Contractors who look after road banks, dykes and orchards cut grass and scrub on slopes too steep for a tractor or a rider. They need a tracked mower carrier, steered by remote control from safe ground, that takes a mowing head one day and a drum chipper the next. The chipper is supplied with it, so that branches are dealt with where they fall. One person feeds it by hand.

The machine has to pass a field gate and travel on a small trailer, yet stand safely across a steep bank. It works all day in chaff, dust, rain and mud, from -20 to 40 °C, and is serviced in a farm yard with hand tools. A lost radio signal or a pressed stop button must bring travel and tool to rest. Buyers' own tools have half-inch flat-face couplings to ISO 16028.

It is sold through dealers in municipal machines, at a middle price for its class: cost matters, but less than a day lost to a breakdown. The maker is a small plate and welding shop. It can't laminate glass fibre, and has no machine for balancing rotors.

| Target or limit | Value |
|---|---|
| Yearly volume | 150 |
| Width at a gate, tool off | 1,500 mm at most |
| Mass with chipper | 1,500 kg at most |
| Heaviest tool | 300 kg, centred 500 mm ahead of its mounting face |
| Slope, driving across | 45°, with 10° in reserve against tipping |
| Travel speed | 7 km/h |
| Tool's sideways reach from centre | 150 mm each way |
| Oil for the tool | 45 L/min at 200 bar |
| Branches | up to 80 mm thick |
| Feed height | 950 mm at most |
| Radio range | 100 m |
| Drum at rest after a stop | within 5 s |

**Design reasoning**

## What the slope asks

I size everything at 1,500 kg, or 14.7 kN. Up a 45° bank the tracks must pull 14.7 × sin 45° = 10.4 kN. Across it, with the reserve, the machine must not tip at 55°. The hardest case for the structure is a hump that puts the whole weight on one track.

## A gate and a bank want different widths

The lugs meet the ground up to 95 mm outside each track's centre. With track centres 545 mm from the middle, the machine stays upright at 55° only if its centre of gravity is below 640 / tan 55° = 448 mm. The crankshaft lies at 470 and the chipper's drum at 455, so that is too tight. With each track 200 mm further out, the limit rises to 840 / tan 55° = 588 mm. With a 300 kg tool shifted 200 mm downhill it is (840 - 40) / tan 55° = 560 mm.

| Question | Chosen | Set aside, and why |
|---|---|---|
| Stance | Track frames that slide 200 mm a side | Fixed at 1,340: no reserve on the bank. Fixed at 1,740: misses the gate |
| Travel drive | Hydraulic motor and reducer in each sprocket | Gearbox and shafts: each shaft needs a 200 mm sliding joint; hoses only need a loop |
| Lower rollers | Pairs on rocking bogies | Rigid axles: a stone lifts the beam onto one roller |
| Drum drive | Two V-belts | Motor on the drum's end: adds to the length, and gives no torque ratio |
| Hood | Formed ASA, 4 mm | Steel of 1.5 mm: 11.8 kg/m² against 4.3, at the highest place |

The closed width follows from the hoop over the engine. Its legs end 410 mm from the middle, the tracks start at 420, and 250 mm tracks make 1,340.

## Slides that carry a whole machine

Each track frame hangs on two 80 mm square tubes, 6 mm thick, inside 110 mm cross guides. Acetal pads and picked shims leave 0.4 mm of play. The pads ride on the tubes, so the track's centre is 337 mm beyond the outer ones at any width. With all the weight on one track, each tube sees 14.7 kN × 337 mm / 2 = 2.5 kN m. At the pad holes its section modulus is about 28.9 cm³, so the stress is 86 MPa in S355, or 172 with the hump under one tube; S355 yields at 355. Fatigue at the holes and creep of the pads are still to be worked out. A double cylinder in each guide moves both sides. Pulling at 120 bar, the two give 32 kN a side, against 7.4 kN to drag half the machine sideways at a friction of 1.

## Pull, speed and brakes

Fifteen teeth at 72 mm pitch give 1.08 m a turn, a radius of 172 mm.

| Axis | Needed | Available |
|---|---|---|
| Both tracks | 10.4 kN, plus rolling and steering | 2 × 1,250 N m / 0.172 m = 14.5 kN |
| Parking brakes | 10.4 kN | 2 × 85 N m × 25 / 0.172 m = 24.7 kN |
| Lift | 300 kg × 9.81 × 0.94 m = 2.8 kN m, plus its own weight | 30.2 kN × 0.17 m = 5.1 kN m, fully raised |
| Chipper drum | Knife shocks, largely from its inertia | 53 N m × 170/132 = 68 N m |

A grease cylinder pushes the idler 40 mm forward to take up wear. With the grease let out, the idler goes back 50 mm so that the track comes off.

## Holding the tool

Two 15 mm arms swing from 23° down to 28° up. Their cylinders have the shortest lever, 170 mm, at the top. The tool plate slides 200 mm each way on two chromed 40 mm bars. The chipper hangs on it by two hooks, and four M12 bolts lock it. Taken off, it stands on its own base.

## Chipping by hand feed

Branches slide down a 29° floor to a throat about 400 mm wide and 200 high. Two knives, with their edges at 158 mm radius, cut at up to 2,100 rpm against a four-edged counter knife, with a gap of 0.9 mm that a shim restores after regrinding. The motor draws about 18 kW of oil power at 54 L/min and 200 bar. That leaves part of the engine's 28 kW for fan and creeping.

Two stop buttons sit on the hopper, and a switch opens when it is swung away. They lie in two channels with the radio's safety contacts and the carrier's own button. Either channel stops fuel, pumps and valves, and lets the track brakes close. With its feed gone, the chipper's motor pumps over a 200 bar relief and brakes the drum.

## What the shop can make 150 times a year

Plate suits this volume: no patterns, and changes cost only a new cutting file. Welding moves holes, so pivot, bush and bearing seats are finished afterwards. Covers and bolted-on weldments get 2 mm of room a side; shims fill it at the deck, cooler, hoop and belly guard.

| Pieces | Material | Process |
|---|---|---|
| Frame, track beams, lift | S355 | laser cut, folded, welded; bores finished last |
| Guides, slides | S355 tube | sawn, drilled; guides' port windows milled |
| Tanks, deck, rear cross plate, most of the chipper's body and hopper | S235 | laser cut, folded, welded |
| Rollers, idler discs, wheel axles | C45 | turned; idler rims hardened |
| Bogie axles, idler hubs | S355 | turned, then ground |
| Sprockets | wear steel, 450 HB | laser cut, register milled |
| Wear pads | acetal | turned |
| Drum shaft and discs | S355 | turned; cut; welded, journals then ground |
| Knives | tool steel O1 | milled, hardened, ground |
| Hood | ASA | formed over one tool, routed |

Engine, pumps, final drives, tracks, tensioners, cylinders, cooling pack, bearings and radio are bought.

## Hoses that follow the tracks

Five hoses for each final drive pass a clamp on the frame, then lie in a flat loop. Widening draws the loop out through a lined 160 × 94 mm slot in the side member. The two mains are laid at a bend radius of 130 mm. Tool hoses loop ahead of the tool plate to allow for lift and side shift. The battery's live cable runs in a steel tube past the engine.

## Building and servicing

Frame first, then widening cylinders, the engine with its pumps, lift, tanks and electrics, cooler and hoop. The finished undercarriages slide in from the sides. Hood and chipper come last. The hood tips 45° about its nose, the rear screen lifts off after four rubber straps, and the battery lowers with its tray.

## Check against the brief

| Target | Verdict |
|---|---|
| 150 a year, middle price | Processes suit the volume; not costed |
| Width 1,500 mm | Met: 1,340 |
| Mass 1,500 kg | To be weighed with hoses and full tanks: allowance 1,175 kg, but the pieces add up to an estimated 1,345 |
| Tool 300 kg | Lifting force is enough over the whole swing; arms, bars and hooks to be proof loaded |
| Slope 45° + 10° | Centre of gravity to be worked out with the tool raised and shifted downhill, then tested on a tilt table, with grip and engine oil supply |
| 7 km/h | To be tested: 108 rpm × 25 × 15 cc takes 40.5 L/min. Each travel pump gives 16 cc × 3,000 rpm = 48, or 43 after a tenth of leakage. Pumps of 14 cc would load the engine less, but leave 37.8, or 6.5 km/h |
| Sideways 150 mm | Met: 200 each way, for a tool centred 55 mm left of the hooks' middle |
| Oil 45 L/min | To be measured with hot oil, at 200 bar at the couplers: 18 cc × 3,000 rpm = 54, or 49 after a tenth of leakage |
| Branches 80 mm | They fit the throat; cutting to be tested |
| Feed height 950 mm | Met: about 830 with the lift level |
| Radio 100 m | Receiver rated 150 m; to be tested on site |
| Drum stop 5 s | To be tested; estimate under 2 s |
| -20 to 40 °C | To be tested, with cold starts and full-load cooling: the hood should grow up to 7 mm more than the frame in the sun and shrink 4.6 in the cold; its latches allow 8 and 6 |
| ISO 16028 couplings | Met: two half-inch couplers at the nose |
| Stop or lost signal | To be tested; a mower must brake itself, which buyers have yet to confirm |
| Chaff, dust, rain, mud | To be tested over whole working days |
| Small trailer | About 3 m long with the chipper; the trailer's bed and load are to be checked |

Weak spots, of which I accept only the outside balancing:
- The hood may thin to about 1.2 mm at the rear of its flanks, where the latches pull. Before release it needs a thicker sheet or a bought laminate.
- The drum's balancing run must be done outside.
- From the hopper's lip to the knives it is about 1 m. Whether that keeps the feeder's hands away is to be checked against EN 13525, and the hopper lengthened if it doesn't.
- The hopper has no guard lock, and its switch opens only once its two M8 bolts are out, so the drum can still be running then: a need missed so far. Before release one of them must become a delay bolt, which stops the drum before it frees the hopper. Its length of thread, its contacts in both stop channels and its place on the lugs are still to be worked out, and the model doesn't have it.
- Straight down a steep bank, a heavy raised tool can pitch the carrier forward. It must be carried just above the ground, and even then I don't promise 45° in that direction. The controller has a tilt sensor: once the nose dips past a set angle, it refuses to drive on and allows only the way back. Before release that angle is still to be worked out for a sudden stop with the 300 kg tool at its worst height.

design.py (build123d, millimetres) builds the pieces and their assembly, and ends with product, the parts list, where each made piece names the folder of its shop programs. Its other words: bodies: what moves as one, the first standing still; joins: how the copies of a body hold; joints: a tree, each at 0 in the pose drawn; stops: copies that meet at the end of a range; loops: pins that close a linkage; couples: gears, screws, belts and cables; cables: drawn only; order: each copy with the way it comes from, and how far; show: about six seconds of the product at work; yearly: how many are made in a year; spec: the ratings, loads, sizes and flows of such a product; drives: what moves each axis; tools: tool points with their payload. Part 1 of 6:

FILE: design.py
"""Radio-controlled tracked slope carrier with a hydraulic drum chipper.

x runs to the rear, -y is the carrier's left, x = 0 is the middle of the track beams.
"""
from itertools import product as pairs
from math import acos, asin, atan2, cos, degrees, dist, radians, sin, sqrt, tan

from build123d import *


def polar(radius, angle, centre=(0, 0)):
    return (centre[0] + radius * cos(radians(angle)), centre[1] + radius * sin(radians(angle)))


def bolt_circle(d, count, start=0, centre=(0, 0)):
    return [polar(d / 2, start + 360 * k / count, centre) for k in range(count)]


def grid(first, second):
    return list(pairs(first, second))


BOTH = (-1, 1)
CLEAR = {3: 3.4, 4: 4.5, 5: 5.5, 6: 6.6, 8: 9, 10: 11, 12: 13.5, 16: 17.5, 20: 21}  # clearance holes
COARSE = {3: 0.5, 4: 0.7, 5: 0.8, 6: 1, 8: 1.25, 10: 1.5, 12: 1.75, 16: 2}
NUT_HOLE = {8: 10.5, 10: 12.5, 12: 15}  # for the pilots of weld nuts, DIN 929
CLINCH_HOLE = {5: 6.4, 6: 8.7}  # for clinch nuts
WIDE_HOLE, WASHER_T = 10.5, 1.6  # for M8 bolts into weldments, each under a washer
FIT_GAP = 2  # a side, for coats and welding scatter, where one weldment or folded piece goes over another
SMALL_PORT, LARGE_PORT, PORT_DEPTH = 14, 22, 12  # ISO 6149 ports M14 x 1.5 and M22 x 1.5
SMALL_END, LARGE_END, PUMP_ELBOW = 55, 70, (65, 0, 45)  # where the hose leaves its fitting

# ---- Undercarriage
TRACK_Y, TRACK_W, LINKS = 545, 250, 50  # rubber track 250 x 72 x 50
CARCASS, CORD, LUG_H, HORN_H, HORN_IN, HORN_OUT = 26, 12, 34, 25, 17, 31
SPROCKET, SPROCKET_R, SPROCKET_TIP, SPROCKET_T, TEETH = (600, 280), 160, 185, 15, 15
HUB_D, HUB_BOLTS = 210, bolt_circle(232, 9)
DRIVE_D, DRIVE_BOLTS, DRIVE_FACE, DRIVE_PLATE_T = 165, bolt_circle(192, 9), 80, 15
DRIVE_BACK, DRIVE_MAINS, DRIVE_PILOTS = 160, grid((12,), (-22, 22)), grid((-24,), (-30, 0, 30))  # ports; the small ones are for brake, drain and speed
IDLER, IDLER_R, IDLER_HUB, IDLER_HUB_D, IDLER_RIM = (-675, 190), 130, 110, 76, 28
ROLLER_R, ROLLER_W, ROLLER_WAIST, ROLLER_Z = 65, 114, 70, 125
BOGIE_X, BOGIE_ARMS, BOGIE_SPAN, BOGIE_SWING = 235, (-118, 177), 170, 3
CHEEK_CROWN, CHEEK_TIP, CHEEK_END, STOP_BAR, STOP_L, STOP_REACH = 44, 24, 26, 12, 50, 0.7
TOP_ROLLERS, TOP_Z = (-610, 0), 375
BEAM_W, BEAM_T, BEAM_TOP, BEAM_FOOT, BEAM_FRONT, BEAM_END = 200, 5, 280, 95, -715, 410
BEAM_IN = BEAM_W / 2 - BEAM_T
BOGIE_HUB_L, BUSH_SEAT = 2 * BEAM_IN - 5, 28
CHEEK_T = 8
BEARING_BORE, BEARING_D, BEARING_W = 25, 52, 15  # ball bearing 6205
IDLER_BEARING_W = 18  # spherical roller bearing 22205
SEAL_BORE, SEAL_W, SEAL_ROOM = 32, 7, 8  # shaft seal DIN 3760
FORK_SPAN, FORK_BACK, FORK_FOOT, FORK_PLAY = 124, 148, 158, 1.5
TENSIONER_X, TENSIONER_Z, TENSION = -90, 236, (-40, 50)  # the idler goes forward to take up wear, and back to fit the track
TENSIONER_L, NIPPLE = TENSIONER_X - IDLER[0] - FORK_BACK, 228
TENSIONER_PISTON, TENSIONER_PISTON_L, TENSIONER_GLAND = NIPPLE + TENSION[1], 20, 40
RIB_X, RIB_Z = 300, 212

# ---- Frame and widening
GUIDES, GUIDE_Z, GUIDE, GUIDE_WALL, GUIDE_L = (-430, 345), 320, 110, 10, 870
SLIDE, SLIDE_WALL, SLIDE_START, WIDEN = 80, 6, 30, 200
SLIDE_END, SLIDE_CAP_T, SLIDE_BOLT_Z = TRACK_Y + BEAM_W / 2, 10, 246
PADS, PAD_D, PAD_T, PAD_SHIM, PAD_PEG = (27, 178), 48, 3.8, 1, 20
WIPER_OPENING, WIPER_T = SLIDE - 0.6, 3
WIDENING_FACE, PORT_WINDOW = 38, (64, 60, 15)
WIDENING_PORTS = grid((-16, 16), (15, -15))  # out and in, for the left and for the right rod
FRAME_IN, FRAME_T = 332, 8
FRAME_OUT = FRAME_IN + FRAME_T
INTO_FRAME, OVER_FRAME = FRAME_IN - FIT_GAP, FRAME_OUT + FIT_GAP  # half widths of what goes between the side members, and over them
REAR_X, TOW_Z, TOW_BOLTS = 862, 319, grid((-22, 22), (-18, 18))
HOSE_WAY, HOSE_WAY_SIZE = (SPROCKET[0] - 25, SPROCKET[1]), (160, 94)
CLAMP, CLAMP_W, CLAMP_H, CLAMP_SCREWS = (200, 250), 30, 32, (220, 282)
CLAMP_LANES = ((20, 238), (20, 263), (10, 294), (12, 308), (10, 322))  # size and place of each travel hose
BELLY_X, BELLY_T, BELLY_BOLTS = (-405, 510), 3, grid((-330, 40, 460), (228,))
DECK_Z, DECK_T, DECK_BOLTS = 580, 4, grid((-500, -240, -170), (475,))
REST_X, REST_BOLTS = -365, grid((-410, -320), (440,))

# ---- Engine bay
CRANK_Z, BELL_X, BELL_D, ADAPTER_T, SPIGOT_H = 470, -80, 360, 12, 6
BELL_PILOT, BELL_BOLTS = 314.3, bolt_circle(333.4, 8, 22.5)  # SAE 5 flywheel housing
PUMP_PILOT, PUMP_BOLTS = 101.6, bolt_circle(146, 2)  # SAE B pump face
MOUNTS, MOUNT_Z, MOUNT_H, FOOT_T = grid((95, 450), (-270, 270)), 400, 40, 10
TAIL_MOUNT, TAIL_BRACKET_T = (-330, 0, 355), 6  # fifth mount, under the pumps: it takes a quarter of the pack's weight
CONDUIT, CONDUIT_X, CONDUIT_D, CONDUIT_WALL = (-188, 386), (-425, 360), 22, 2
TANKS, TANK_L, TANK_W, TANK_H, TANK_T, TANK_FLOOR = (-545, -260), 260, 420, 230, 2, 3
TANK_BOLTS, TANK_OUTLET, TANK_RETURN, STUB_L = grid((-95, 95), (-228, 228)), (60, 170), (0, 120), 20
BATTERY_X, TRAY_Z, BATTERY, STRAP_BOLTS = 620, 210, (175, 242, 190), (-150, 150)  # battery case L2
BATTERY_PAD, POST, TRAY_BOLTS, TRAY_BOLT_Y = 3, (-60, 95), (-40, 40), 312
FILLER, FUEL_PORT, SOCKET_D = (36, 2), (16, 1.5), 46  # threads M36 x 2, also for the oil, and M16 x 1.5
TAILS = {"Oil cock": (75, 0, 60), "Return pipe": (65, 0, 30), "Fuel cock": (50, 0, 28), "Fuel elbow": (36, 0, 18)}  # where their hoses leave
VALVE_BOLTS, VALVES, VALVE_Z = grid((-105, 15), (420,)), (-110, -76, -42, -8), 395
VALVE_PLUG, VALVE_ROWS = (78, 537), (15, 47, 79, 111)
VALVE_PORTS = [(x, y) for x, every in zip(VALVES, (1, 3, 1, 1)) for y in VALVE_ROWS[::every]]
PUMP_SECTIONS, GEAR_PUMPS, PUMP_HALF, PUMP_MAINS = (115, 245, 375), (483, 550), 75, grid((40,), (-22, 22))
PUMP_INLET, PUMP_FOOT = (-160, 30, 180), (0, TAIL_MOUNT[2] + MOUNT_H - CRANK_Z, BELL_X - ADAPTER_T - TAIL_MOUNT[0])
PILOT_BLOCK, PILOT_H, PILOT_HALF, PILOT_BOLTS, PILOT_VALVES = (0, -70, PUMP_SECTIONS[0]), 40, 45, (-33, 33), (-18, 18)
CLEANER_X, CLEANER_Z, CLEANER_BOLTS, AIR_INLET = -30, 670, (-45, 45), (265, -122, 840)
SILENCER, SILENCER_BOLTS = (245, 175, 770), (-40, 40)
SHIELD_Y, SHIELD_T, SHIELD_BOLTS = 143, 1.5, grid((-90, 70), (-92,))

# ---- Electrics
PANEL_Y, PANEL_T, PANEL_BOLTS = -262, 3, grid((-548, -245, -150), (-292,))
LOOM_SLOT, LOOM_SIZE = (-398, -290), (244, 24)
BOX, BOX_SIZE, BOX_SCREWS, LID_SCREWS = (-6, 680), (148, 164, 66), grid((-48, 48), (-62, -30)), grid((-67, 67), (-75, 75))
STOP_BUTTON, GLANDS = (-4, -46), ((-58, 40), (-30, 40))
BOARD, BOARD_SIZE, BOARD_HOLES = (0, 24, 12), (120, 100, 1.6), grid((-55, 55), (-45, 45)) + [(0, 6), (-20, -45)]
SOCKETS = {"supply": (-46, 35), "earth": (-48, 16), "outputs": (-21, -26), "starter": (12, -26), "left lamp": (26, -26), "right lamp": (35, -26),
           "signals": (39, -43), "stop": (21, -43), "tool stop": (4, -43)}
RECEIVER, RECEIVER_SCREWS = (-160, 720), ((-56, 0), (56, 0))
CONTROLLER, CONTROLLER_SCREWS = (-340, 700), grid((-88, 88), (-40, 40))
ISOLATOR, ISOLATOR_SCREWS = (-488, 700), ((0, -38), (0, 38))
STARTER_RELAY, RELAY_SIZE, RELAY_SCREWS = (-120, 640), 40, ((0, -28), (0, 28))  # on the panel's back
DEVICES = (("Isolator", ISOLATOR, ISOLATOR_SCREWS), ("Controller", CONTROLLER, CONTROLLER_SCREWS), ("Radio receiver", RECEIVER, RECEIVER_SCREWS), ("Fuse box", BOX, BOX_SCREWS))
DEVICE_SCREWS = [(x + a, z + b) for _, (x, z), screws in DEVICES for a, b in screws]
LAMP, BEACON_X, GASKET_GAP = (-712, 478), 465, 1.5

# ---- Hood, hoop and cooler
HOOD_NOSE, HOOD_REAR, HOOD_BASE, HOOD_WAIST, HOOD_CHIN, HOOD_HALF = -782, 700, 535, 775, 616, 380
HOOD_APEX, HOOD_SWEEP, HOOD_CROWN, SHOULDER_R, NOSE_R = (400, 1088), 3500, 2000, 110, 60
HOOD_TAPER, HOOD_DRAFT = 1.7, 4
NOSE_DRAFT = 2
HOOD_T = 4
HOOD_EDGE = [(-800, HOOD_CHIN), (-695, HOOD_CHIN, 30), (-650, HOOD_BASE, 25), (-257, HOOD_BASE, 25), (-202, HOOD_WAIST, 20), (HOOD_REAR, HOOD_WAIST, 30), (HOOD_REAR, 1200), (-800, 1200)]
WINDOW = [(-684, 782, 20), (-655, 646, 25), (-372, 640, 90), (-300, 735, 90), (-282, 886, 16)]
NOSE = Location((HOOD_NOSE, 0, HOOD_BASE), (0, NOSE_DRAFT, 0))
NOSE_SCREWS, HINGE, STRUT_TOP, HINGE_HALF = grid((-190, 190), (120, 205)), (45, 95), (82, 212), 250
STRUT_FOOT_X, HOOD_OPEN, HOOD_RIB_Y = -330, 45, 170
LATCH, LATCH_GRIP, CAM_T = (665, 820), 22, 4
LATCH_PIN = (-2, -30)  # from the spindle: past centre, so that a pull on the hood turns the hook against its stop
LATCH_ROOM = 8  # between the pin and the hook's back, for the hood to grow in the heat
HOOP_D, HOOP_WALL, HOOP_R, HOOP_LINE = 60, 4, 120, [(235, 440), (318, 617), (740, 700), (740, 1112)]
FAN_GUARD_SCREWS = ((475, 610), (735, 490), (735, 625))
GUSSET_T, GUSSET_BOLTS, ROUNDEL = 8, grid((320, 460, 600, 735), (412,)), (631, 555)
HOOP_Y = OVER_FRAME + GUSSET_T + HOOP_D / 2
COOLER_X, COOLER_Z, COOLER_SEAM, COOLER_T, FAN_Z = (770, 880), (372, 965), 840, 2, 675
HOUSING_BOLTS, CAP_SCREWS, GUARD_PINS, COOLER_KNOB = grid((795, 845), (398,)), grid((792, 845), (858,)), ((868, 460), (870, 640)), (792, 723)
GUARD_FOOT, GUARD_LEAN, GUARD_H, GUARD_T = (902, 418), 9, 622, 3
STRAP_X, STRAP_L, STRAP_H, STRAP_Z = 790, 110, 14, (530, 785)
GUARD_LIFT = 30  # slope of the slots by which the guard hangs on its pins
RADIATOR_FACE, RADIATOR_FILLER, COOLER_STAY, COOLER_STAY_T = 778, (818, 200), (760, 317, 836), 6
CORE_X, PLENUM, FAN_VALVE = 785, 40, (50, 165)

# ---- Lift and side shift
PIVOT, RAM_BASE, RAM_EYE, RAM_Y, LIFT = (-640, 450), (-450, 218), (-880, 226), 150, (-23, 28)  # right down, the tool plate passes under the hooks of a standing tool
RAM_L, RAM_SHUT, RAM_STROKE = dist(RAM_BASE, RAM_EYE), 330, 200
RAM_PORTS, SHIFT_PORTS, PORT_OUT = grid((-16, 16), (170,)), (336, 372), 50
PIN_D, PIN_L, FLAG_T, FLAG_REACH, LUG_T, LUG_GAP = 25, 96, 6, 42, 12, 60
ARM_Y, ARM_T, BOSS_D, BOSS_L, PIVOT_SHIM, BUSH_D, CROSS_TUBE = 300, 15, 50, 56, 1.5, 32, (-860, 350)
BAR_X, BARS, BAR_D, SHIFT_Z, SHIFT = -1025, (210, 470), 40, 305, 200  # lowered and shifted out, the carriage passes ahead of a fully taken-up track
BAR_END_D, BAR_END_L, BAR_SHIM, BAR_SWING = 28, 13, 1, 15
BAR_SHOULDER = ARM_Y - ARM_T / 2 - BAR_SHIM
BAR_KEEPER_T, BAR_KEEPER_REACH = 6, 42
SLEEVE_D, SLEEVE_BORE, SLEEVE_L, SHIFT_LUG_Y, SHIFT_LUG_T, SHIFT_BOLTS = 60, 46, 176, -310, 20, (-50, 64)
TOOL_X, TOOL_Y, TOOL_T, TOOL_TOP, TOOL_BOLTS = BAR_X - 55, (-146, 256), 12, 550, grid((-126, 236), (275, 405))
HOOKS, HOOK_T, HOOK_SEAT, HOOK_DEPTH, HOOK_PLAY, MOUNT_LIP = (-86, 196), 12, TOOL_TOP - 8, 22, 0.4, (40, TOOL_TOP + 10)
HOOK_THROAT, HOOK_FLARE = 15, 25
COUPLER_FRAME = Location((-815, -FRAME_OUT, 440), (0, 7, 0))
ELBOW_SEAT, ELBOW_H, ELBOW_L, ELBOW_RISE = 16, 24, 26, (26, 13, 0)
COUPLER_L, DRAIN_COUPLER_L = 180, 110
TOOL_SOCKET, TOOL_PLUG_L = 34, 60
HOSE_LOOP_X = TOOL_X - 80  # the tool hoses turn ahead of the tool plate
COUPLER_OUT, COUPLERS, DRAIN_COUPLER, COUPLER_BOLTS = 32, (76, 150), 113, ((42, 14), (42, 46))

# ---- Chipper: sizes across are from its own middle plane
CHIPPER_X = -1590
DRUM, DRUM_R, DRUM_L, DISC_T, SHAFT_D = (480, 455), 150, 392, 12, 40
SHELL_R, SHELL_T, SHELL_ARC, SHELL_DRAIN = 148, 5, (-15.8, 97), 6
KNIFE_SEAT, KNIFE_TIP, KNIFE_W, KNIFE_T, KNIFE_BEVEL, KNIFE_L = 125, 96, 70, 10, 30, 390
KNIFE_SCREWS, KNIFE_HOLE, SEAT_T, SEAT_STOCK = (-135, -45, 45, 135), 24, 20, 2
ANVIL_TIP, FEED_SLOPE, COUNTER_W, COUNTER_T = polar(158.5, 208, DRUM), 29, 60, 20
ANVIL_T, ANVIL_NOSE, KNIFE_SHIM, BACKING_T, DRAW_SCREWS = 15, 25, 5, 12, (-90, 0, 90)
ANVIL_BACK = COUNTER_W + KNIFE_SHIM
BODY_HALF, BODY_T, BODY_TOP, PAN_R = 200, 12, 625, 165
BODY_OUT = BODY_HALF + BODY_T
FLANGE_PILOT, FLANGE_BOLTS, RING_SCREW = 100, bolt_circle(120, 4, 45), 34  # piloted flange bearing UCFC208
DRUM_LOCK, LOCK_PARK = polar(115, 60), (140, -165)  # from the drum's axis
DRUM_RPM, BALANCE_R, BALANCE_D, BALANCE_L, BALANCE_SUNK = 2100, 100, 25, 20, 3
BALANCE_HOLES = bolt_circle(2 * BALANCE_R, 4, -5)
LID_T, LID_REACH, LID_BOLT_Y, GUARD_POSTS = 3, 18, (345, 641), ((272, 434), (585, 466))
LID_BOLTS = grid((-BODY_OUT - LID_REACH, BODY_OUT + LID_REACH), LID_BOLT_Y)
BASE_Y, BASE_Z, BASE_FRONT, MOUNT_T = (-100, 210), (120, 340), -335, 8
BASE_T, BASE_FLOOR = 4, 160
BASE_END = TOOL_X - MOUNT_T - CHIPPER_X
HOPPER_W, HOPPER_T, THROAT, HOPPER_JOINT, HOPPER_H, HOPPER_L = 590, 2, 136, 311, 322, 845
LIP, RIM_SLOPE, RIM_H, RIM_W, RIM = (-566, 832), 54, 520, 756, 25
HOPPER_HINGE, HOPPER_OPEN, HOPPER_BOLT = (HOPPER_JOINT, -22), 40, (326, 170)
HOPPER_SWITCH, HOPPER_DEVICE_SCREWS = (345, 262), ((0, -20), (0, 20))
STOP_BOX, STOP_BOX_UP, ROOF_STOP = (76, 56), 150, (140, -170)
EAR_X, STAY_EYE, STAY_FOOT = BODY_HALF - 8.5, (-80, -4), (-68, 358)
EAR_PAD_T, BOW_FOOT_T, HOPPER_LUG_T, THROAT_LUG_T = 6, 5, 6, 10
BROW_Y, CURTAIN_Z, CURTAIN_T, CURTAIN_SCREWS = -275, 1070, 4, (-240, -80, 80, 240)
BOW_Y, BOW_HALF, BOW_Z, BOW_D, BOW_R = -235, 278, (1150, 1335), 25, 75
CHUTE_Y, CHUTE_W, CHUTE_D, CHUTE_T, CHUTE_KNEE, SWIVEL_Z, SWIVEL = 570, 150, 130, 2, 740, 1098, 170
SWIVEL_D, SPOUT_RING_D, SWIVEL_SCREWS, SWIVEL_KNOB = 288, 232, bolt_circle(268, 6, 30), (0, -104)
SWIVEL_STOP = polar(132, (180 - SWIVEL) / 2)
SPOUT_LINE = [(CHUTE_D / 2, 0), (CHUTE_D / 2, 165), (25, 262), (-95, 362)]
FLAP_PIVOT, FLAP_CLAMP, FLAP_SWING = (-88, 335), 45, 30
MOTOR, MOTOR_FACE, MOTOR_PILOT, MOTOR_BOLTS = (20, 415), -268, 82.55, bolt_circle(106.4, 2)  # SAE A motor face
MOTOR_FEET, MOTOR_SHAFT, MOTOR_L = grid((42,), (-68, 68)), 24, 165
MOTOR_PORTS = ((LARGE_PORT, -36), (SMALL_PORT, 0), (LARGE_PORT, 36))  # feed, case drain and return
PULLEY_X, PULLEY_W, GROOVES, DRUM_PULLEY, MOTOR_PULLEY, PULLEY_SEAT = -290, 44, (12.5, 31.5), 170, 132, 35  # section SPB: two belts carry 23 kW
BELT_GUARD_X, BELT_BACK_X, BELT_GUARD_T = -354, -286, 1.5

CUT = Mode.SUBTRACT
X, Y, Z = Vector(1, 0, 0), Vector(0, 1, 0), Vector(0, 0, 1)


# ---------------------------------------------------------------- drawing aids
def xz(spot, y=0):
    return Vector(spot[0], y, spot[1])


def yz(spot, x=0):
    return Vector(x, spot[0], spot[1])


def facing(at, way, x_dir=None):
    """The place of a piece whose z axis points that way."""
    way = Vector(way)
    return Plane(origin=at, x_dir=x_dir or (X if abs(way.X) < 1e-6 else Y.cross(way).cross(way) * -1), z_dir=way).location


def spot(place, *point):
    return (place * Pos(*point)).position


def feed(along, above=0):
    """A point of the chipper's section: along the hopper floor from the counter knife, and above it."""
    return polar(above, 90 - FEED_SLOPE, polar(along, 180 - FEED_SLOPE, ANVIL_TIP))


def contour(*corners, mode=Mode.ADD):
    """A polygon in the open sketch; a third number rounds that corner."""
    with BuildSketch() as shape:
        Polygon(*[c[:2] for c in corners], align=None)
        for c in corners:
            if len(c) > 2:
                fillet(shape.vertices().sort_by_distance((c[0], c[1], 0))[0], c[2])
    add(shape.sketch, mode=mode)


def panel(x0, x1, y0, y1, r=0, mode=Mode.ADD):
    contour(*[(x, y, r) if r else (x, y) for x, y in ((x0, y0), (x1, y0), (x1, y1), (x0, y1))], mode=mode)


def holes(d, *spots):
    with Locations(*spots):
        Circle(d / 2, mode=CUT)


def strip(t, r, *line):
    """The section of a folded sheet in the open sketch: t thick to the left of the line, inside radius r."""
    points = [Vector(p) for p in line]
    ways = [(b - a).normalized() for a, b in zip(points, points[1:])]
    near, far = [], []
    for p, a, b in zip(points, ways[:1] + ways, ways + ways[-1:]):
        q, turn = p + Z.cross(a + b) * (t / (1 + a.dot(b))), a.cross(b).Z
        radii = ((), ()) if abs(turn) < 1e-9 else ((r + t,), (r,)) if turn > 0 else ((r,), (r + t,))
        near.append((p.X, p.Y, *radii[0]))
        far.append((q.X, q.Y, *radii[1]))
    contour(*near, *far[::-1])


def half_section(*corners):
    """The sketch of a round piece, from (diameter, z) corners; a third number chamfers that corner."""
    with BuildSketch(Plane.XZ) as shape:
        Polygon(*[(c[0] / 2, c[1]) for c in corners], align=None)
        for c in corners:
            if len(c) > 2:
                chamfer(shape.vertices().sort_by_distance((c[0] / 2, c[1], 0))[0], c[2])
    return shape.sketch


def both_ends(upper):
    """The corners of a round piece that is alike at both ends, from those of its upper half."""
    return [(d, -z, *edge) for d, z, *edge in upper[::-1]] + upper


def ring_section(bore, d, length, edge=0.5):
    return half_section((bore, 0, edge), (d, 0, edge), (d, length, edge), (bore, length, edge))


def hub_section(seat, d, length, depth, under):
    """A tube with a seat for a bush at each end; under: the stock left in the seats."""
    bore, lead = seat - under, 0.5 + under / 2
    return half_section((bore, 0, lead), (d, 0, 0.5), (d, length, 0.5), (bore, length, lead), (bore, length - depth), (seat - 2, length - depth), (seat - 2, depth), (bore, depth))


def wrap(wheels, out=0):
    """The line of a band round wheels (centre, radius), listed against the clock."""
    leave = [degrees(atan2(b[1] - a[1], b[0] - a[0]) - acos((ra - rb) / dist(a, b))) for (a, ra), (b, rb) in zip(wheels, wheels[1:] + wheels[:1])]
    edges = []
    for k, (a, ra) in enumerate(wheels):
        (b, rb), turn = wheels[(k + 1) % len(wheels)], (leave[(k + 1) % len(wheels)] - leave[k]) % 360
        edges.append(Edge.make_line(polar(ra + out, leave[k], a), polar(rb + out, leave[k], b)))
        edges.append(Edge.make_three_point_arc(*[polar(rb + out, leave[k] + turn * f, b) for f in (0, 0.5, 1)]))
    return Wire(edges)


def rod(d, start, end, mode=Mode.ADD):
    """A round boss, or with CUT a hole, in the open part."""
    run = Vector(end) - Vector(start)
    add(Solid.make_cylinder(d / 2, run.length, Plane(origin=start, z_dir=run)), mode=mode)


def block(x0, x1, y0, y1, z0, z1, r=0, mode=Mode.ADD):
    """A block with rounded edges in the open part."""
    box = Solid.make_box(x1 - x0, y1 - y0, z1 - z0, Plane(origin=(x0, y0, z0)))
    add(box.fillet(r, box.edges()) if r else box, mode=mode)


def hexagon(flats, z0, z1, mode=Mode.ADD, at=((0, 0),)):
    with BuildSketch(Plane.XY.offset(z0)) as shape:
        with Locations(*at):
            RegularPolygon(flats / 2, 6, major_radius=False)
    extrude(shape.sketch, z1 - z0, mode=mode)


def fold(t, r, inside, *facets):
    """A sheet through flat facets in the open part: t thick away from the point inside, bent where two share an edge."""
    facets = [[Vector(p) for p in f] for f in facets]
    middles = [sum(f, Vector()) / len(f) for f in facets]
    normals = [sum((a.cross(b) for a, b in zip(f, f[1:] + f[:1])), Vector()).normalized() for f in facets]
    normals[0] *= 1 if normals[0].dot(middles[0] - Vector(inside)) > 0 else -1
    flats, bends = [list(f) for f in facets], []
    for j, i in ((j, i) for j in range(len(facets)) for i in range(j)):
        edge = [p for p in facets[i] if any((p - q).length < 1e-6 for q in facets[j])]
        if len(edge) != 2:
            continue
        start, way = edge[0], (edge[1] - edge[0]).normalized()
        into = {k: ((middles[k] - start) - way * (middles[k] - start).dot(way)).normalized() for k in (i, j)}
        normals[j] = into[j].cross(way) * -normals[i].dot(into[i].cross(way))
        angle, convex = 180 - into[i].get_angle(into[j]), normals[i].dot(into[j]) < 0
        setback, ends = (r if convex else r + t) * tan(radians(angle / 2)), []
        for k in (i, j):
            kept = []
            for a, b in zip(flats[k], flats[k][1:] + flats[k][:1]):
                da, db = ((p - start).dot(into[k]) - setback for p in (a, b))
                kept += [a] * (da > 0) + ([a + (b - a) * (da / (da - db))] if da * db < 0 else [])
            flats[k] = kept
        bends.append((i, j, start, way, into, setback, angle, convex))
    for flat, normal in zip(flats, normals):
        extrude(Face(Wire.make_polygon(flat)), t, dir=normal)
    for i, j, start, way, into, setback, angle, convex in bends:
        ends = [[(p - start).dot(way) for p in flats[k] if abs((p - start).dot(into[k]) - setback) < 1e-6] for k in (i, j)]
        a, b = (start + into[i] * setback + way * s for s in (max(map(min, ends)), min(map(max, ends))))
        n = normals[i]
        axis = Axis(a - n * r, into[i].cross(n)) if convex else Axis(a + n * (r + t), n.cross(into[i]))
        revolve(Face(Wire.make_polygon([a, b, b + n * t, a + n * t])), axis, angle)


def flank(hand, inset=0):
    """The plane of the hood's left (-1) or right (1) side, facing out."""
    normal = Vector(-tan(radians(HOOD_TAPER)), hand, tan(radians(HOOD_DRAFT)))
    return Plane((HOOD_REAR, hand * HOOD_HALF, HOOD_BASE), (1, hand * tan(radians(HOOD_TAPER)), 0), normal).offset(-inset)


def on_flank(hand, point, inset=0):
    plane = flank(hand, inset)
    return xz(point, (plane.origin - xz(point)).dot(plane.z_dir) / plane.z_dir.Y)


def swung(point, centre, angle):
    return polar(dist(point, centre), degrees(atan2(point[1] - centre[1], point[0] - centre[0])) + angle, centre)


# ---- Places that follow from the sizes
FEED = Location(yz(ANVIL_TIP), (-FEED_SLOPE, 0, 0))  # -y runs up the hopper floor
THROAT_H = (BODY_TOP - feed(THROAT)[1]) / cos(radians(FEED_SLOPE))
MOUTH_TOP, ROOF_END = polar(RIM_H - 2 * RIM, RIM_SLOPE, LIP), feed(HOPPER_JOINT + 1, HOPPER_H)
ROOF_SLOPE = (MOUTH_TOP[1] - ROOF_END[1]) / (MOUTH_TOP[0] - ROOF_END[0])
TANK_PLACES = [Location((x, 0, DECK_Z + TANK_FLOOR), (0, 0, turn)) for x, turn in zip(TANKS, (0, 180))]  # oil, fuel
FITTINGS = dict(zip(TAILS, (facing(spot(tank, *s, z), way) for tank in TANK_PLACES for s, z, way in ((TANK_OUTLET, -TANK_FLOOR - STUB_L, -Z), (TANK_RETURN, TANK_H + STUB_L, Z)))))
GUARD = Location(xz(GUARD_FOOT), (0, GUARD_LEAN, 0))
PUMP_PLACE = facing((BELL_X - ADAPTER_T, 0, CRANK_Z), -X, -Y)
PUMP_PORTS = {hand: [Vector(-hand * PUMP_HALF, y, section + z) for y, z in PUMP_MAINS] for hand, section in zip(BOTH, PUMP_SECTIONS)}
RAM_WAY = (xz(RAM_EYE) - xz(RAM_BASE)).normalized()
RAM_PLACES = [facing(xz(RAM_BASE, k * RAM_Y), RAM_WAY, Y.cross(RAM_WAY)) for k in BOTH]
HINGE_AT, STRUT_AT = spot(NOSE, xz(HINGE)), spot(NOSE, xz(STRUT_TOP))
CAMS = {hand: on_flank(hand, LATCH) - flank(hand).z_dir * (LATCH_GRIP + 0.1 + CAM_T / 2) for hand in BOTH}
KEEPER = (CAMS[1].X + LATCH_PIN[0], CAMS[1].Z + LATCH_PIN[1])
STRUT_FOOT = (STRUT_FOOT_X, HINGE_AT.Z)
STRUT_L = dist(STRUT_FOOT, (STRUT_AT.X, STRUT_AT.Z))
STRUT_STROKE = dist(STRUT_FOOT, swung((STRUT_AT.X, STRUT_AT.Z), (HINGE_AT.X, HINGE_AT.Z), HOOD_OPEN)) - STRUT_L
STAY_TOP = feed(HOPPER_HINGE[0] - STAY_EYE[0], HOPPER_HINGE[1] + STAY_EYE[1])
STAY_L = dist(STAY_FOOT, STAY_TOP)
STAY_STROKE = STAY_L - dist(STAY_FOOT, swung(STAY_TOP, feed(*HOPPER_HINGE), HOPPER_OPEN))
BEACON = Pos(HOOD_APEX[0], 0, HOOD_APEX[1] - HOOD_SWEEP) * Rot(0, degrees(asin((BEACON_X - HOOD_APEX[0]) / HOOD_SWEEP)), 0) * Pos(0, 0, HOOD_SWEEP)
ELBOWS = [COUPLER_FRAME * facing((ELBOW_SEAT, -COUPLER_OUT, z), X, yz(polar(1, rise))) for z, rise in zip(sorted((*COUPLERS, DRAIN_COUPLER)), ELBOW_RISE)]
HOOP_PATH = [xz(p, -HOOP_Y) for p in HOOP_LINE] + [xz(p, HOOP_Y) for p in HOOP_LINE[::-1]]
BOW_PATH = [Vector(-BOW_HALF, 0, BOW_Z[0]), Vector(-BOW_HALF, 0, BOW_Z[1]), Vector(BOW_HALF, 0, BOW_Z[1]), Vector(BOW_HALF, 0, BOW_Z[0])]
TRACK_WHEELS = [(SPROCKET, SPROCKET_R), ((TOP_ROLLERS[0], TOP_Z), ROLLER_R), (IDLER, IDLER_R), ((BOGIE_X + BOGIE_ARMS[1], ROLLER_Z), ROLLER_R)]


def roof_z(y):
    return ROOF_END[1] + (y - ROOF_END[0]) * ROOF_SLOPE


FLARE_FOOT = feed(HOPPER_L)
FLARE_TOP = polar((roof_z(FLARE_FOOT[0]) - FLARE_FOOT[1]) / (sin(radians(RIM_SLOPE)) - ROOF_SLOPE * cos(radians(RIM_SLOPE))), RIM_SLOPE, FLARE_FOOT)
UPHILL, ABOVE = -FEED.y_axis.direction, FEED.z_axis.direction
SWITCH_PLACE = facing(yz(feed(*HOPPER_SWITCH), HOPPER_W / 2 + HOPPER_T), X, UPHILL)
FLARE = (yz(FLARE_FOOT, -HOPPER_W / 2), yz(LIP, RIM - RIM_W / 2), yz(polar(1, RIM_SLOPE)))  # the lower edge of the hopper's front flare, and the way up it
STOP_BOX_PLACE = facing((FLARE[0] + FLARE[1]) / 2, (FLARE[1] - FLARE[0]).cross(FLARE[2]), FLARE[2]) * Pos(STOP_BOX_UP, 0, HOPPER_T)  # at the feeder's hand
ROOF_STOP_PLACE = facing((*ROOF_STOP, roof_z(ROOF_STOP[1])), (0, -ROOF_SLOPE, 1), Vector(0, 1, ROOF_SLOPE)) * Pos(0, 0, HOPPER_T)  # for one who feeds from the other side


# ---------------------------------------------------------------- hood, hoop and cooler covers
def hood_body(inset=0):
    """All that lies inside the hood's skin, with stock below and behind for trimming."""
    spine = Axis((HOOD_APEX[0], 0, HOOD_APEX[1] - HOOD_SWEEP), Y)
    with BuildSketch(Plane.YZ.offset(HOOD_APEX[0])) as crown:
        with Locations((0, HOOD_APEX[1] - HOOD_CROWN)):
            Circle(HOOD_CROWN - inset)
        panel(-450, 450, 300, 1200, mode=Mode.INTERSECT)
    nose = Plane(NOSE * Rot(0, -90, 0)).offset(-inset)
    base = Plane.XY.offset(HOOD_BASE - 200 - inset)
    with BuildPart() as body:
        revolve(crown.sketch.rotate(spine, -28), spine, 40)
        for plane in (flank(-1, inset), flank(1, inset), nose, Plane((HOOD_REAR + 30 + inset, 0, HOOD_APEX[1]), z_dir=xz(polar(1, 15)))):
            split(bisect_by=plane, keep=Keep.BOTTOM)
        split(bisect_by=base)
        fillet([e for e in body.edges() if e.length > 1000 and e.center().Z > HOOD_WAIST], SHOULDER_R - inset)
        fillet([e for e in body.faces().sort_by(Axis.X)[0].edges() if e.center().Z > HOOD_BASE], NOSE_R - inset)
    return body.part


def make_hood():
    outside, room = hood_body(), hood_body(HOOD_T)
    with BuildPart() as p:
        add(outside)
        add(room, mode=CUT)
        with BuildSketch(Plane.XZ):
            contour(*HOOD_EDGE)
            contour(*WINDOW, mode=CUT)
        extrude(amount=HOOD_HALF + 20, both=True, mode=Mode.INTERSECT)
        for d, at, way in hood_holes():
            rod(d, at - way * 5, at + way * 10, CUT)
    return p.part


def hood_holes():
    """Diameter, mouth and direction of the holes for the hinge screws, the latches and the beacon."""
    return ([(CLEAR[6] + 1, spot(NOSE, yz(s)), NOSE.x_axis.direction) for s in NOSE_SCREWS]
            + [(22.5, on_flank(hand, LATCH), -flank(hand).z_dir) for hand in BOTH] + [(13, BEACON.position, -BEACON.z_axis.direction)])


def make_hood_inset():
    with BuildPart() as p:
        with BuildSketch():
            contour(*[(x - WINDOW[1][0], z - WINDOW[1][1], r) for x, z, r in WINDOW])
            offset(amount=12)  # bonding lap
        extrude(amount=3)
    return p.part


def make_hood_hinge():
    with BuildPart() as p:
        with BuildSketch(Plane.XY.offset(70)):
            strip(4, 5, (110, HINGE_HALF), (HOOD_T, HINGE_HALF), (HOOD_T, -HINGE_HALF), (110, -HINGE_HALF))
        extrude(amount=160)
        with BuildSketch(Plane.XZ):
            contour((0, 98), (24, 98), (30, 78, 10), (62, 78, 10), (102, 190, 20), (102, 230, 15), (0, 230))
            holes(10.3, HINGE)
            holes(8, STRUT_TOP)
        extrude(amount=HINGE_HALF, both=True, mode=Mode.INTERSECT)
        for s in NOSE_SCREWS:
            rod(CLEAR[6], yz(s), yz(s, 10), CUT)
    return p.part


def make_hood_rib():
    """The roof lies on it, free to expand, so that the strut's moment spares the nose"""
    own = lambda *point: tuple(spot(NOSE, xz(point)))[::2]
    with BuildPart() as p:
        with BuildSketch(Plane.XZ):
            contour(own(HOOD_T + 4, 280), own(HOOD_T + 4, 110), own(30, 110), (-700, 835, 40), (-400, 955), (-250, 1000, 5), (-250, 1100), (-700, 915))
            with Locations((HOOD_APEX[0], HOOD_APEX[1] - HOOD_SWEEP)):
                Circle(HOOD_SWEEP - HOOD_CROWN + sqrt((HOOD_CROWN - HOOD_T) ** 2 - (HOOD_RIB_Y + 2) ** 2), mode=Mode.INTERSECT)
        extrude(amount=2, both=True)
    return p.part


def make_hinge_lug():
    foot = DECK_Z - HINGE_AT.Z
    with BuildPart() as p:
        with BuildSketch(Plane.XZ):
            contour((-10, foot), (40, foot), (14, 15, 12), (-15, 15, 12))
            holes(8, (0, 0))
        extrude(amount=4, both=True)
    return p.part


def make_hood_rest():
    with BuildPart() as p:
        with BuildSketch(Plane.XZ):
            contour((-78, 405, 10), (72, 352 + 22, 10), (72, HOOD_BASE - 6), (10, HOOD_BASE - 6), (-10, 470, 15), (-78, 465, 10))
            holes(CLEAR[8], *[(x - REST_X, z) for x, z in REST_BOLTS])
        extrude(amount=4, both=True)
    return p.part


def make_roll_bar():
    with BuildPart() as p:
        with BuildLine() as path:
            FilletPolyline(*HOOP_PATH, radius=HOOP_R)
        with BuildSketch(Plane(HOOP_PATH[0], Y, HOOP_PATH[1] - HOOP_PATH[0])):
            Circle(HOOP_D / 2)
            Circle(HOOP_D / 2 - HOOP_WALL, mode=CUT)
        sweep(path=path.wire())
    return p.part


def make_gusset():
    guide, (x, z) = GUIDES[1], KEEPER
    ear = [(703, z + 12, 6), (x - 13, z + 12, 11), (x - 13, z - 12, 11), (703, z - 12, 6)]  # for the pin of the hood latch
    with BuildSketch() as roundel:
        Circle(70)
        Circle(58, mode=CUT)
        Circle(48)
        for angle in (90, 30, 150):
            Rectangle(150, 12, rotation=angle, mode=CUT)
        Circle(18, mode=CUT)
    with BuildPart() as p:
        with BuildSketch(Plane.XZ):
            contour((225, 340, 10), (guide - 60, 340, 5), (guide - 60, 380, 8), (guide + 60, 380, 8), (guide + 60, 340, 5), (490, 340, 20), (530, 368, 20), (765, 368, 10),
                    (765, 865, 10), (703, 865, 8), *ear, (703, 740, 40), (640, 682, 40), (*HOOP_LINE[1], HOOP_R), (225, 420, 10))
            holes(8, KEEPER)
            contour((305, 485, 10), (445, 485, 10), (418, 596, 10), (350, 582, 20), mode=CUT)
            with Locations(ROUNDEL):
                add(roundel.sketch, mode=CUT)
            holes(CLEAR[12], *GUSSET_BOLTS)
            holes(5, *FAN_GUARD_SCREWS)
        extrude(amount=GUSSET_T / 2, both=True)
    return p.part


def make_gusset_shim():
    """Picked from 0.5 to 4 thick, to fill the gap to the side member before the bolts go in"""
    (front, z), *_, (rear, _) = GUSSET_BOLTS
    with BuildPart() as p:
        with BuildSketch(Plane.XZ):
            panel(front - 22, rear + 20, z - 22, z + 22, 5)
            holes(CLEAR[12] + 1, *GUSSET_BOLTS)
        extrude(amount=FIT_GAP / 2, both=True)
    return p.part


def make_packing_shim():
    """Picked from 0.5 to 4 thick and hung over a bolt, so that it draws no flange across air"""
    with BuildPart() as p:
        with BuildSketch(Plane.XZ):
            panel(-15, 15, -15, 25, 3)
            with Locations((0, -15)):
                SlotCenterToCenter(30, CLEAR[8], rotation=90, mode=CUT)
        extrude(amount=FIT_GAP / 2, both=True)
    return p.part


def make_fan_guard():
    with BuildPart() as p:
        with BuildSketch(Plane.XZ):
            contour((455, 470, 8), (762, 470, 8), (762, 795, 8), (700, 795, 8), (700, 762, 8), (608, 762, 8), (608, 795, 8), (425, 795, 8), (425, 620, 8))
            with Locations((510, 720)), GridLocations(22, 0, 7, 1):
                SlotOverall(100, 8, rotation=90, mode=CUT)
            holes(CLEAR[5], *FAN_GUARD_SCREWS)
        extrude(amount=1, both=True)
    return p.part


def make_cooler_housing():
    top = COOLER_SEAM + 35
    with BuildPart() as p:
        with BuildSketch(Plane.YZ.offset(COOLER_X[0])):
            strip(COOLER_T, 3, (-INTO_FRAME, top), (-INTO_FRAME, COOLER_Z[0]), (INTO_FRAME, COOLER_Z[0]), (INTO_FRAME, top))
        extrude(amount=COOLER_X[1] - COOLER_X[0])
        with BuildSketch(Plane.XZ):
            for d, s in cooler_screws():
                with Locations(s):
                    Circle(CLEAR[10 if s in GUARD_PINS else d] / 2 + 0.2)
        extrude(amount=FRAME_OUT, both=True, mode=CUT)
    return p.part


def cooler_screws():
    return [(8, s) for s in (*HOUSING_BOLTS, *GUARD_PINS, COOLER_KNOB)] + [(6, s) for s in (*CAP_SCREWS, *grid((STRAP_X,), STRAP_Z))]


def make_cooler_cap():
    with BuildPart() as p:
        with BuildSketch(Plane.YZ.offset(COOLER_X[0])):
            strip(COOLER_T, 3, (-INTO_FRAME, COOLER_SEAM), (-INTO_FRAME, COOLER_Z[1]), (INTO_FRAME, COOLER_Z[1]), (INTO_FRAME, COOLER_SEAM))
        extrude(amount=95)
        for s in CAP_SCREWS:
            rod(7, xz(s, -FRAME_OUT), xz(s, FRAME_OUT), CUT)
        with BuildSketch(Plane.XY.offset(COOLER_Z[1])):  # for the fingers on the radiator's cap
            with Locations(RADIATOR_FILLER):
                SlotOverall(120, 68, rotation=90)
        extrude(amount=COOLER_T, mode=CUT)
    return p.part


def make_cooler_stay():
    """Ties the radiator's top to the roll bar"""
    root = OVER_FRAME - COOLER_STAY[1]
    with BuildPart() as p:
        with BuildSketch(Plane.YZ):
            contour((root, -22), (root, 22), (-14, 16, 8), (-14, -16, 8))
            holes(WIDE_HOLE, (0, 0))
        extrude(amount=COOLER_STAY_T / 2, both=True)
    return p.part


def make_stay_sleeve():
    with BuildPart() as p:
        with BuildSketch():
            Circle(9)
            holes(10, (0, 0))
        extrude(amount=RADIATOR_FACE - COOLER_STAY[0] - COOLER_STAY_T / 2)
    return p.part


def make_rear_guard():
    """With the four straps unhooked it lifts off its pins."""
    half = FRAME_IN + GUARD_T
    own = lambda s: tuple(spot(GUARD.inverse(), xz(s)))[::2]
    with BuildPart() as p:
        with BuildSketch():
            strip(GUARD_T, 4, (-130, -half), (0, -half), (0, half), (-130, half))
        extrude(amount=GUARD_H)
        with BuildSketch(Plane.XZ):
            contour((0, 0), (0, GUARD_H - 30), (-8, GUARD_H - 30), (-8, GUARD_H, 24), (-124, GUARD_H - 14, 30), (-52, 0, 12))
            holes(32, *grid((-36, -84), (584,)), *grid((-60,), (546,)), *grid((-34, -82), (508,)), (-58, 470))
            holes(18, (-24, 546), (-98, 546), (-24, 470), (-91, 470))
            holes(24, *grid((-30, -70), (425,)), *grid((-28, -64), (315,)), *grid((-32,), (265, 215, 165)))
            with Locations(*[own(polar(-20, GUARD_LIFT, s)) for s in GUARD_PINS]):
                SlotOverall(50, 10.4, rotation=GUARD_LIFT + GUARD_LEAN, mode=CUT)
            holes(CLINCH_HOLE[6], *[own((STRAP_X + STRAP_L, z)) for z in STRAP_Z])
        extrude(amount=half, both=True, mode=Mode.INTERSECT)
        with BuildSketch(Plane.YZ):  # air holes
            for row in range(11):
                with Locations((0, 45 + 50 * row)), GridLocations(58, 0, 11 - row % 2, 1):
                    Circle(22)
        extrude(amount=-GUARD_T, mode=CUT)
    return p.part


def make_chaff_screen():
    """Its slots pass nothing that would lodge in the core; its lip closes the gap over the radiator."""
    x, half, foot, top = -11.5, FRAME_IN - 1.5, 12, 558
    wing = [(x, 140), (x, 450), (-88, 450), (-80, 395), (-50, 395), (-45, 345), (-74, 345), (-42, 140)]
    back = [(x, y, z) for y, heights in ((half, (foot, 140, 450, top)), (-half, (top, 450, 140, foot))) for z in heights]
    lip = [back[3], back[4], *[xz(polar(-108, GUARD_LEAN, (x, top)), y) for y in (-half, half)]]
    with BuildPart() as p:
        fold(1.5, 2, (-50, 0, 300), back, *[[xz(s, k * half) for s in wing] for k in BOTH], lip)
        with BuildSketch(Plane.YZ):
            with Locations((0, (foot + top) / 2)), GridLocations(158, 6.5, 4, 80):
                Rectangle(148, 3)
        extrude(amount=-12, mode=CUT)
    return p.part


# ---------------------------------------------------------------- undercarriage
def make_track():
    cord = wrap(TRACK_WHEELS, CORD)
    half = TRACK_W / 2

    def station(link):
        at, way = cord.position_at(link / LINKS), cord.tangent_at(link / LINKS)
        return Plane((at.X, 0, at.Y), (way.X, 0, way.Y), (way.Y, 0, -way.X)).location

    def tooth(root, tip, z0, z1, y0, y1):
        return Solid.extrude(Face(Wire.make_polygon([(-root / 2, y0, z0), (root / 2, y0, z0), (tip / 2, y0, z1), (-tip / 2, y0, z1)])), Y * (y1 - y0))

    def lug(edge, inner):
        outline = lambda w, y, z: Wire.make_polygon([(-w / 2, inner, z), (w / 2, inner, z), (w / 2, y, z), (-w / 2, y, z)])
        return Solid.make_loft([outline(44, edge, skin - 4), outline(35, edge, skin + 14), outline(25, 0.76 * edge, skin + LUG_H)], ruled=True)

    skin, raised, windows = CARCASS - CORD, [], []
    for k in range(LINKS):
        gap = 45 if k % 2 else -45
        raised += [lug(edge, gap + side * 18).moved(station(k)) for side, edge in zip(BOTH, (-half, half))]
        raised += [tooth(28, 14, 3 - CORD, -CORD - HORN_H, a, b).moved(station(k)) for a, b in ((-HORN_OUT, -HORN_IN), (HORN_IN, HORN_OUT))]
        windows.append(tooth(42, 30, -CORD - 5, skin + 3, -13, 13).moved(station(k + 0.5)))
    with BuildPart() as p:
        with BuildSketch(Plane.XZ):
            add(Face(wrap(TRACK_WHEELS, CARCASS)))
            add(Face(wrap(TRACK_WHEELS)), mode=CUT)
        extrude(amount=half, both=True)
        add(raised)
        add(windows, mode=CUT)
    return p.part


def make_beam_top():
    with BuildPart() as p:
        with BuildSketch():
            panel(BEAM_FRONT, BEAM_END, -BEAM_IN, BEAM_IN)
            panel(BEAM_FRONT - 50, IDLER[0] + TENSION[1] + 110, -HORN_OUT - 11, HORN_OUT + 11, 10, CUT)  # for the idler and the track's horns
            holes(36, (TENSIONER_X - NIPPLE, 0))  # for the grease gun
        extrude(amount=-BEAM_T)
    return p.part


def make_beam_side():
    """Its nose stays behind the drawn-back idler, so that the track goes slack enough to come off."""
    with BuildPart() as p:
        with BuildSketch(Plane.XZ):
            contour((BEAM_FRONT, BEAM_TOP), (-746, 220, 30), (-746, 160, 30), (-705, BEAM_FOOT, 30), (492, BEAM_FOOT, 12), (BEAM_END, 235, 30), (BEAM_END, BEAM_TOP))
            holes(CLEAR[16], *grid((-BOGIE_X, 0, BOGIE_X), (ROLLER_Z,)))
            holes(NUT_HOLE[10], *grid(GUIDES, (SLIDE_BOLT_Z,)))
            for end, arm in pairs(BOTH, BOGIE_ARMS):  # the axle bolts swing free in these notches
                x = end * (BOGIE_X + arm)
                panel(x - 21, x + 21, 60, ROLLER_Z + 19 + abs(arm) * sin(radians(BOGIE_SWING)), 19, CUT)
        extrude(amount=BEAM_T / 2, both=True)
    return p.part

def make_roller_post():
    with BuildPart() as p:
        with BuildSketch(Plane.XZ):
            contour((-58, -145, 6), (58, -145, 6), (58, 38, 36), (-58, 38, 36))
            holes(CLEAR[16], (0, 0))
        extrude(amount=CHEEK_T / 2, both=True)
    return p.part


def make_slide_cap():
    with BuildPart() as p:
        with BuildSketch(Plane.XZ):
            panel(-47, 47, -94, 47, 14)
            holes(CLEAR[16], (0, 0))
            holes(CLEAR[10], (0, SLIDE_BOLT_Z - GUIDE_Z))
        extrude(amount=SLIDE_CAP_T / 2, both=True)
    return p.part


def make_slide():
    with BuildPart() as p:
        with BuildSketch():
            RectangleRounded(SLIDE, SLIDE, 2 * SLIDE_WALL)
            offset(amount=-SLIDE_WALL, mode=CUT)
        extrude(amount=SLIDE_END - SLIDE_START)
        for z, way in pairs(PADS, (X, Y)):
            rod(PAD_PEG, Z * z - way * SLIDE, Z * z + way * SLIDE, CUT)
    return p.part


def make_wear_pad():
    with BuildPart() as p:
        revolve(half_section((0, -PAD_T), (PAD_D, -PAD_T, 1), (PAD_D, 0), (PAD_PEG + 0.1, 0), (PAD_PEG + 0.1, 6.5, 0.8), (0, 6.5)), Axis.Z)
    return p.part


def make_pad_shim():
    """Picked from 0.3 to 2 thick for each measured guide, to leave 0.4 of play"""
    with BuildPart() as p:
        with BuildSketch():
            Circle(PAD_D / 2)
            holes(PAD_PEG + 1, (0, 0))
        extrude(amount=PAD_SHIM)
    return p.part


def make_guide_wiper():
    with BuildPart() as p:
        with BuildSketch():
            RectangleRounded(GUIDE, GUIDE, 2 * GUIDE_WALL)
            RectangleRounded(WIPER_OPENING, WIPER_OPENING, 2 * SLIDE_WALL, mode=CUT)
        extrude(amount=WIPER_T)
    return p.part


def make_drive_plate():
    x, z = SPROCKET
    own = lambda a, b, *r: (a - x, b - z, *r)
    slide = GUIDES[1] + SLIDE / 2
    with BuildPart() as p:
        with BuildSketch():
            contour(own(RIB_X, 178), own(470, 178, 30), (-30, -125), (0, 0), (-30, 125), own(slide, 352), own(slide, BEAM_TOP), own(BEAM_END + 1, BEAM_TOP),
                    own(BEAM_END + 1, BEAM_TOP - 16), own(RIB_X, BEAM_TOP - 16))
            Circle(130)
            holes(DRIVE_D + 0.1, (0, 0))
            holes(13, *DRIVE_BOLTS)
        extrude(amount=DRIVE_PLATE_T / 2, both=True)
    return p.part


def make_drive_rib():
    with BuildPart() as p:
        with BuildSketch():
            contour((0, -DRIVE_FACE), (195, -DRIVE_FACE), (195, -55), (108, -18, 10), (108, BEAM_IN), (0, BEAM_IN))
        extrude(amount=4, both=True)
    return p.part


def make_bulkhead():
    top = BEAM_TOP - BEAM_T
    with BuildPart() as p:
        with BuildSketch(Plane.YZ):
            contour((-BEAM_IN, 202), (BEAM_IN, 202), (BEAM_IN, top, 11), (-BEAM_IN, top, 11))
            holes(CLEAR[12], (0, TENSIONER_Z))
        extrude(amount=12)
    return p.part


def make_fork_rail():
    with BuildPart() as p:
        with BuildSketch():
            Rectangle(255, 36)
        extrude(amount=-8)
    return p.part


def make_fork_guide():
    with BuildPart() as p:
        with BuildSketch():
            Rectangle(255, BEAM_IN - FORK_SPAN / 2 - CHEEK_T - FORK_PLAY)
        extrude(amount=8)
    return p.part


FORK_Z = (FORK_FOOT - IDLER[1], BEAM_TOP - BEAM_T - FIT_GAP - IDLER[1])


def make_fork_cheek():
    with BuildPart() as p:
        with BuildSketch(Plane.XZ):
            panel(-40, FORK_BACK + 6, *FORK_Z, 4)
            holes(CLEAR[16], (0, 0))
        extrude(amount=CHEEK_T / 2, both=True)
    return p.part


def make_fork_back():
    with BuildPart() as p:
        with BuildSketch(Plane.YZ):
            panel(-FORK_SPAN / 2, FORK_SPAN / 2, FORK_Z[0] + 5, FORK_Z[1] - 5)
            holes(CLEAR[12], (0, TENSIONER_Z - IDLER[1]))
        extrude(amount=-12)
    return p.part


def make_sprocket():
    step = 360 / TEETH
    with BuildPart() as p:
        with BuildSketch():
            with PolarLocations(0, TEETH, 90 + step / 2):
                contour((SPROCKET_R - 6, -19), (SPROCKET_TIP, -7, 5), (SPROCKET_TIP, 7, 5), (SPROCKET_R - 6, 19))
            Circle(SPROCKET_R)
            holes(HUB_D + 0.1, (0, 0))
            holes(13, *HUB_BOLTS)
        extrude(amount=SPROCKET_T / 2, both=True)
    return p.part


def bearing_seats(length, bearing=BEARING_W, under=0):
    """The bore of a wheel, from its upper end down: a seat for a bearing and its mud seal at each end."""
    seat, end, floor = BEARING_D - 0.015 - under, length / 2, length / 2 - SEAL_ROOM - bearing  # N7
    return [(seat, end, 0.8 + under / 2), (seat, floor), (46, floor), (46, -floor), (seat, -floor), (seat, -end, 0.8 + under / 2)]


def make_roller():
    end, waist, d = ROLLER_W / 2, ROLLER_WAIST / 2, 2 * ROLLER_R
    with BuildPart() as p:
        revolve(half_section((d, -end, 2), (d, -waist), (68, -waist), (68, waist), (d, waist), (d, end, 2), *bearing_seats(ROLLER_W)), Axis.Z)
    return p.part


def make_idler():
    """Its rim runs on the track's steel links, and is hardened."""
    bore, rim, d = IDLER_HUB_D + 0.2, IDLER_RIM / 2, 2 * IDLER_R
    with BuildPart() as p:
        revolve(half_section((bore, -rim, 1), (d, -rim, 3), (d, rim, 3), (bore, rim, 1)), Axis.Z)
    return p.part


def make_idler_hub(under=0):
    end = IDLER_HUB / 2
    with BuildPart() as p:
        revolve(half_section((IDLER_HUB_D, -end, 1), (IDLER_HUB_D, end, 1), *bearing_seats(IDLER_HUB, IDLER_BEARING_W, under)), Axis.Z)
    return p.part


def axle(length, wheel, bearing=BEARING_W):
    """A fixed axle, tapped M16 at both ends and a little short, so that the bolts clamp the bearings on its collar"""
    end, collar = length / 2 - 0.15, wheel / 2 - SEAL_ROOM - bearing
    seat, pilot = collar + bearing, BEARING_BORE - 0.04  # f7: it centres the spacers
    upper = [(30, collar), (BEARING_BORE, collar), (BEARING_BORE, seat - 1), (pilot, seat), (pilot, end, 0.8), (0, end)]
    with BuildPart() as p:
        revolve(half_section(*both_ends(upper)), Axis.Z)
        for way in (Z, -Z):
            tap_hole(16, way * end, -way, 28)
    return p.part


def tap_hole(d, mouth, way, depth):
    """A blind thread in the open part, with the run-out of its core hole."""
    rod(d, mouth, Vector(mouth) + way * depth, CUT)
    rod(d - COARSE[d], mouth, Vector(mouth) + way * (depth + 3 * COARSE[d]), CUT)


def make_roller_axle():
    return axle(BOGIE_SPAN, ROLLER_W)


def make_top_axle():
    return axle(BEAM_W, ROLLER_W)


def make_idler_axle():
    return axle(FORK_SPAN, IDLER_HUB, IDLER_BEARING_W)


def spacer(length, over):
    """Clamps a bearing's inner ring against the axle's collar."""
    with BuildPart() as p:
        revolve(ring_section(BEARING_BORE - over, SEAL_BORE - 0.1 + over, length + SEAL_ROOM, 0.5 + over / 2), Axis.Z)
    return p.part


def make_roller_spacer(over=0):
    return spacer((BOGIE_SPAN - ROLLER_W) / 2, over)


def make_top_spacer(over=0):
    return spacer((BEAM_W - ROLLER_W) / 2, over)


def make_idler_spacer(over=0):
    return spacer((FORK_SPAN - IDLER_HUB) / 2, over)


def make_bogie_cheek():
    with BuildPart() as p:
        with BuildSketch(Plane.XZ):
            inner, outer = BOGIE_ARMS[0] - CHEEK_END, BOGIE_ARMS[1] + CHEEK_END
            contour((inner, -26, 22), (0, -36, 60), (outer, -26, 22), (outer, CHEEK_TIP, 22), (0, CHEEK_CROWN, 60), (inner, CHEEK_TIP, 22))
            holes(CLEAR[16], *grid(BOGIE_ARMS, (0,)))
            holes(45.3, (0, 0))
        extrude(amount=CHEEK_T / 2, both=True)
    return p.part


def make_bogie_stop():
    """The cheek's upper edge lands flat on it, 8 x 50"""
    with BuildPart() as p:
        with BuildSketch():
            Rectangle(STOP_L, STOP_BAR)
        extrude(amount=STOP_BAR)
    return p.part


def over_cheek(arm):
    """The place of a stop from the bogie's pivot: on the cheek's edge, with that arm swung up."""
    way, fall = arm / abs(arm), (CHEEK_CROWN - CHEEK_TIP) / (abs(arm) + CHEEK_END)
    return Rot(0, -way * BOGIE_SWING, 0) * Pos(STOP_REACH * arm, 0, CHEEK_CROWN - fall * STOP_REACH * abs(arm)) * Rot(0, way * degrees(atan2(fall, 1)), 0)


def make_bogie_hub(under=0):
    with BuildPart() as p:
        revolve(hub_section(BUSH_D, 45, BOGIE_HUB_L, BUSH_SEAT, under), Axis.Z)
    return p.part


def make_bogie_axle():
    with BuildPart() as p:
        revolve(half_section((0, -BEAM_IN), (PIN_D - 0.04, -BEAM_IN, 0.8), (PIN_D - 0.04, BEAM_IN, 0.8), (0, BEAM_IN)), Axis.Z)
        for way in (Z, -Z):
            tap_hole(16, way * BEAM_IN, -way, 28)
    return p.part


def make_boss_washer():
    with BuildPart() as p:
        with BuildSketch():
            Circle(28)
            holes(CLEAR[16], (0, 0))
        extrude(amount=6)
    return p.part


def make_derailment_guard():
    top = BEAM_TOP - BEAM_T - ROLLER_Z - 0.5
    with BuildPart() as p:
        with BuildSketch(Plane.XZ):
            contour((-165, -44), (-150, -60, 10), (150, -60, 10), (165, -44), (60, -44, 25), (28, 20, 30), (28, top), (-28, top), (-28, 20, 30), (-60, -44, 25))
            holes(PIN_D + 0.2, (0, 0))
        extrude(amount=7.5, both=True)
    return p.part


# ---------------------------------------------------------------- chipper: hopper and chute
IN_HOPPER, ROOF_LEAN = yz(feed(600, 150)), atan2(-ROOF_SLOPE, 1)


def at_bow(above):
    """A plane along the hopper's roof, centred between the bow's legs."""
    return Plane((0, BOW_Y, roof_z(BOW_Y) + above / cos(ROOF_LEAN)), X, (0, -ROOF_SLOPE, 1))


def bow_slot(t):
    return BOW_D / cos(ROOF_LEAN) + t * tan(ROOF_LEAN) + 0.4, BOW_D + 0.3


def across(point, half):
    return [yz(point, -half), yz(point, half)]


def make_hopper_floor():
    wall, mouth = HOPPER_W / 2 + 6, RIM_W / 2 - RIM + 6
    back, crease, lip = across(feed(HOPPER_JOINT + 1), wall), across(FLARE_FOOT, wall), across(LIP, mouth)
    rim = [yz(LIP, RIM_W / 2), *across(polar(-RIM, RIM_SLOPE, LIP), RIM_W / 2)[::-1], yz(LIP, -RIM_W / 2)]
    with BuildPart() as p:
        fold(HOPPER_T, 3, IN_HOPPER, back + crease[::-1], crease + lip[::-1], lip + rim)
    return p.part
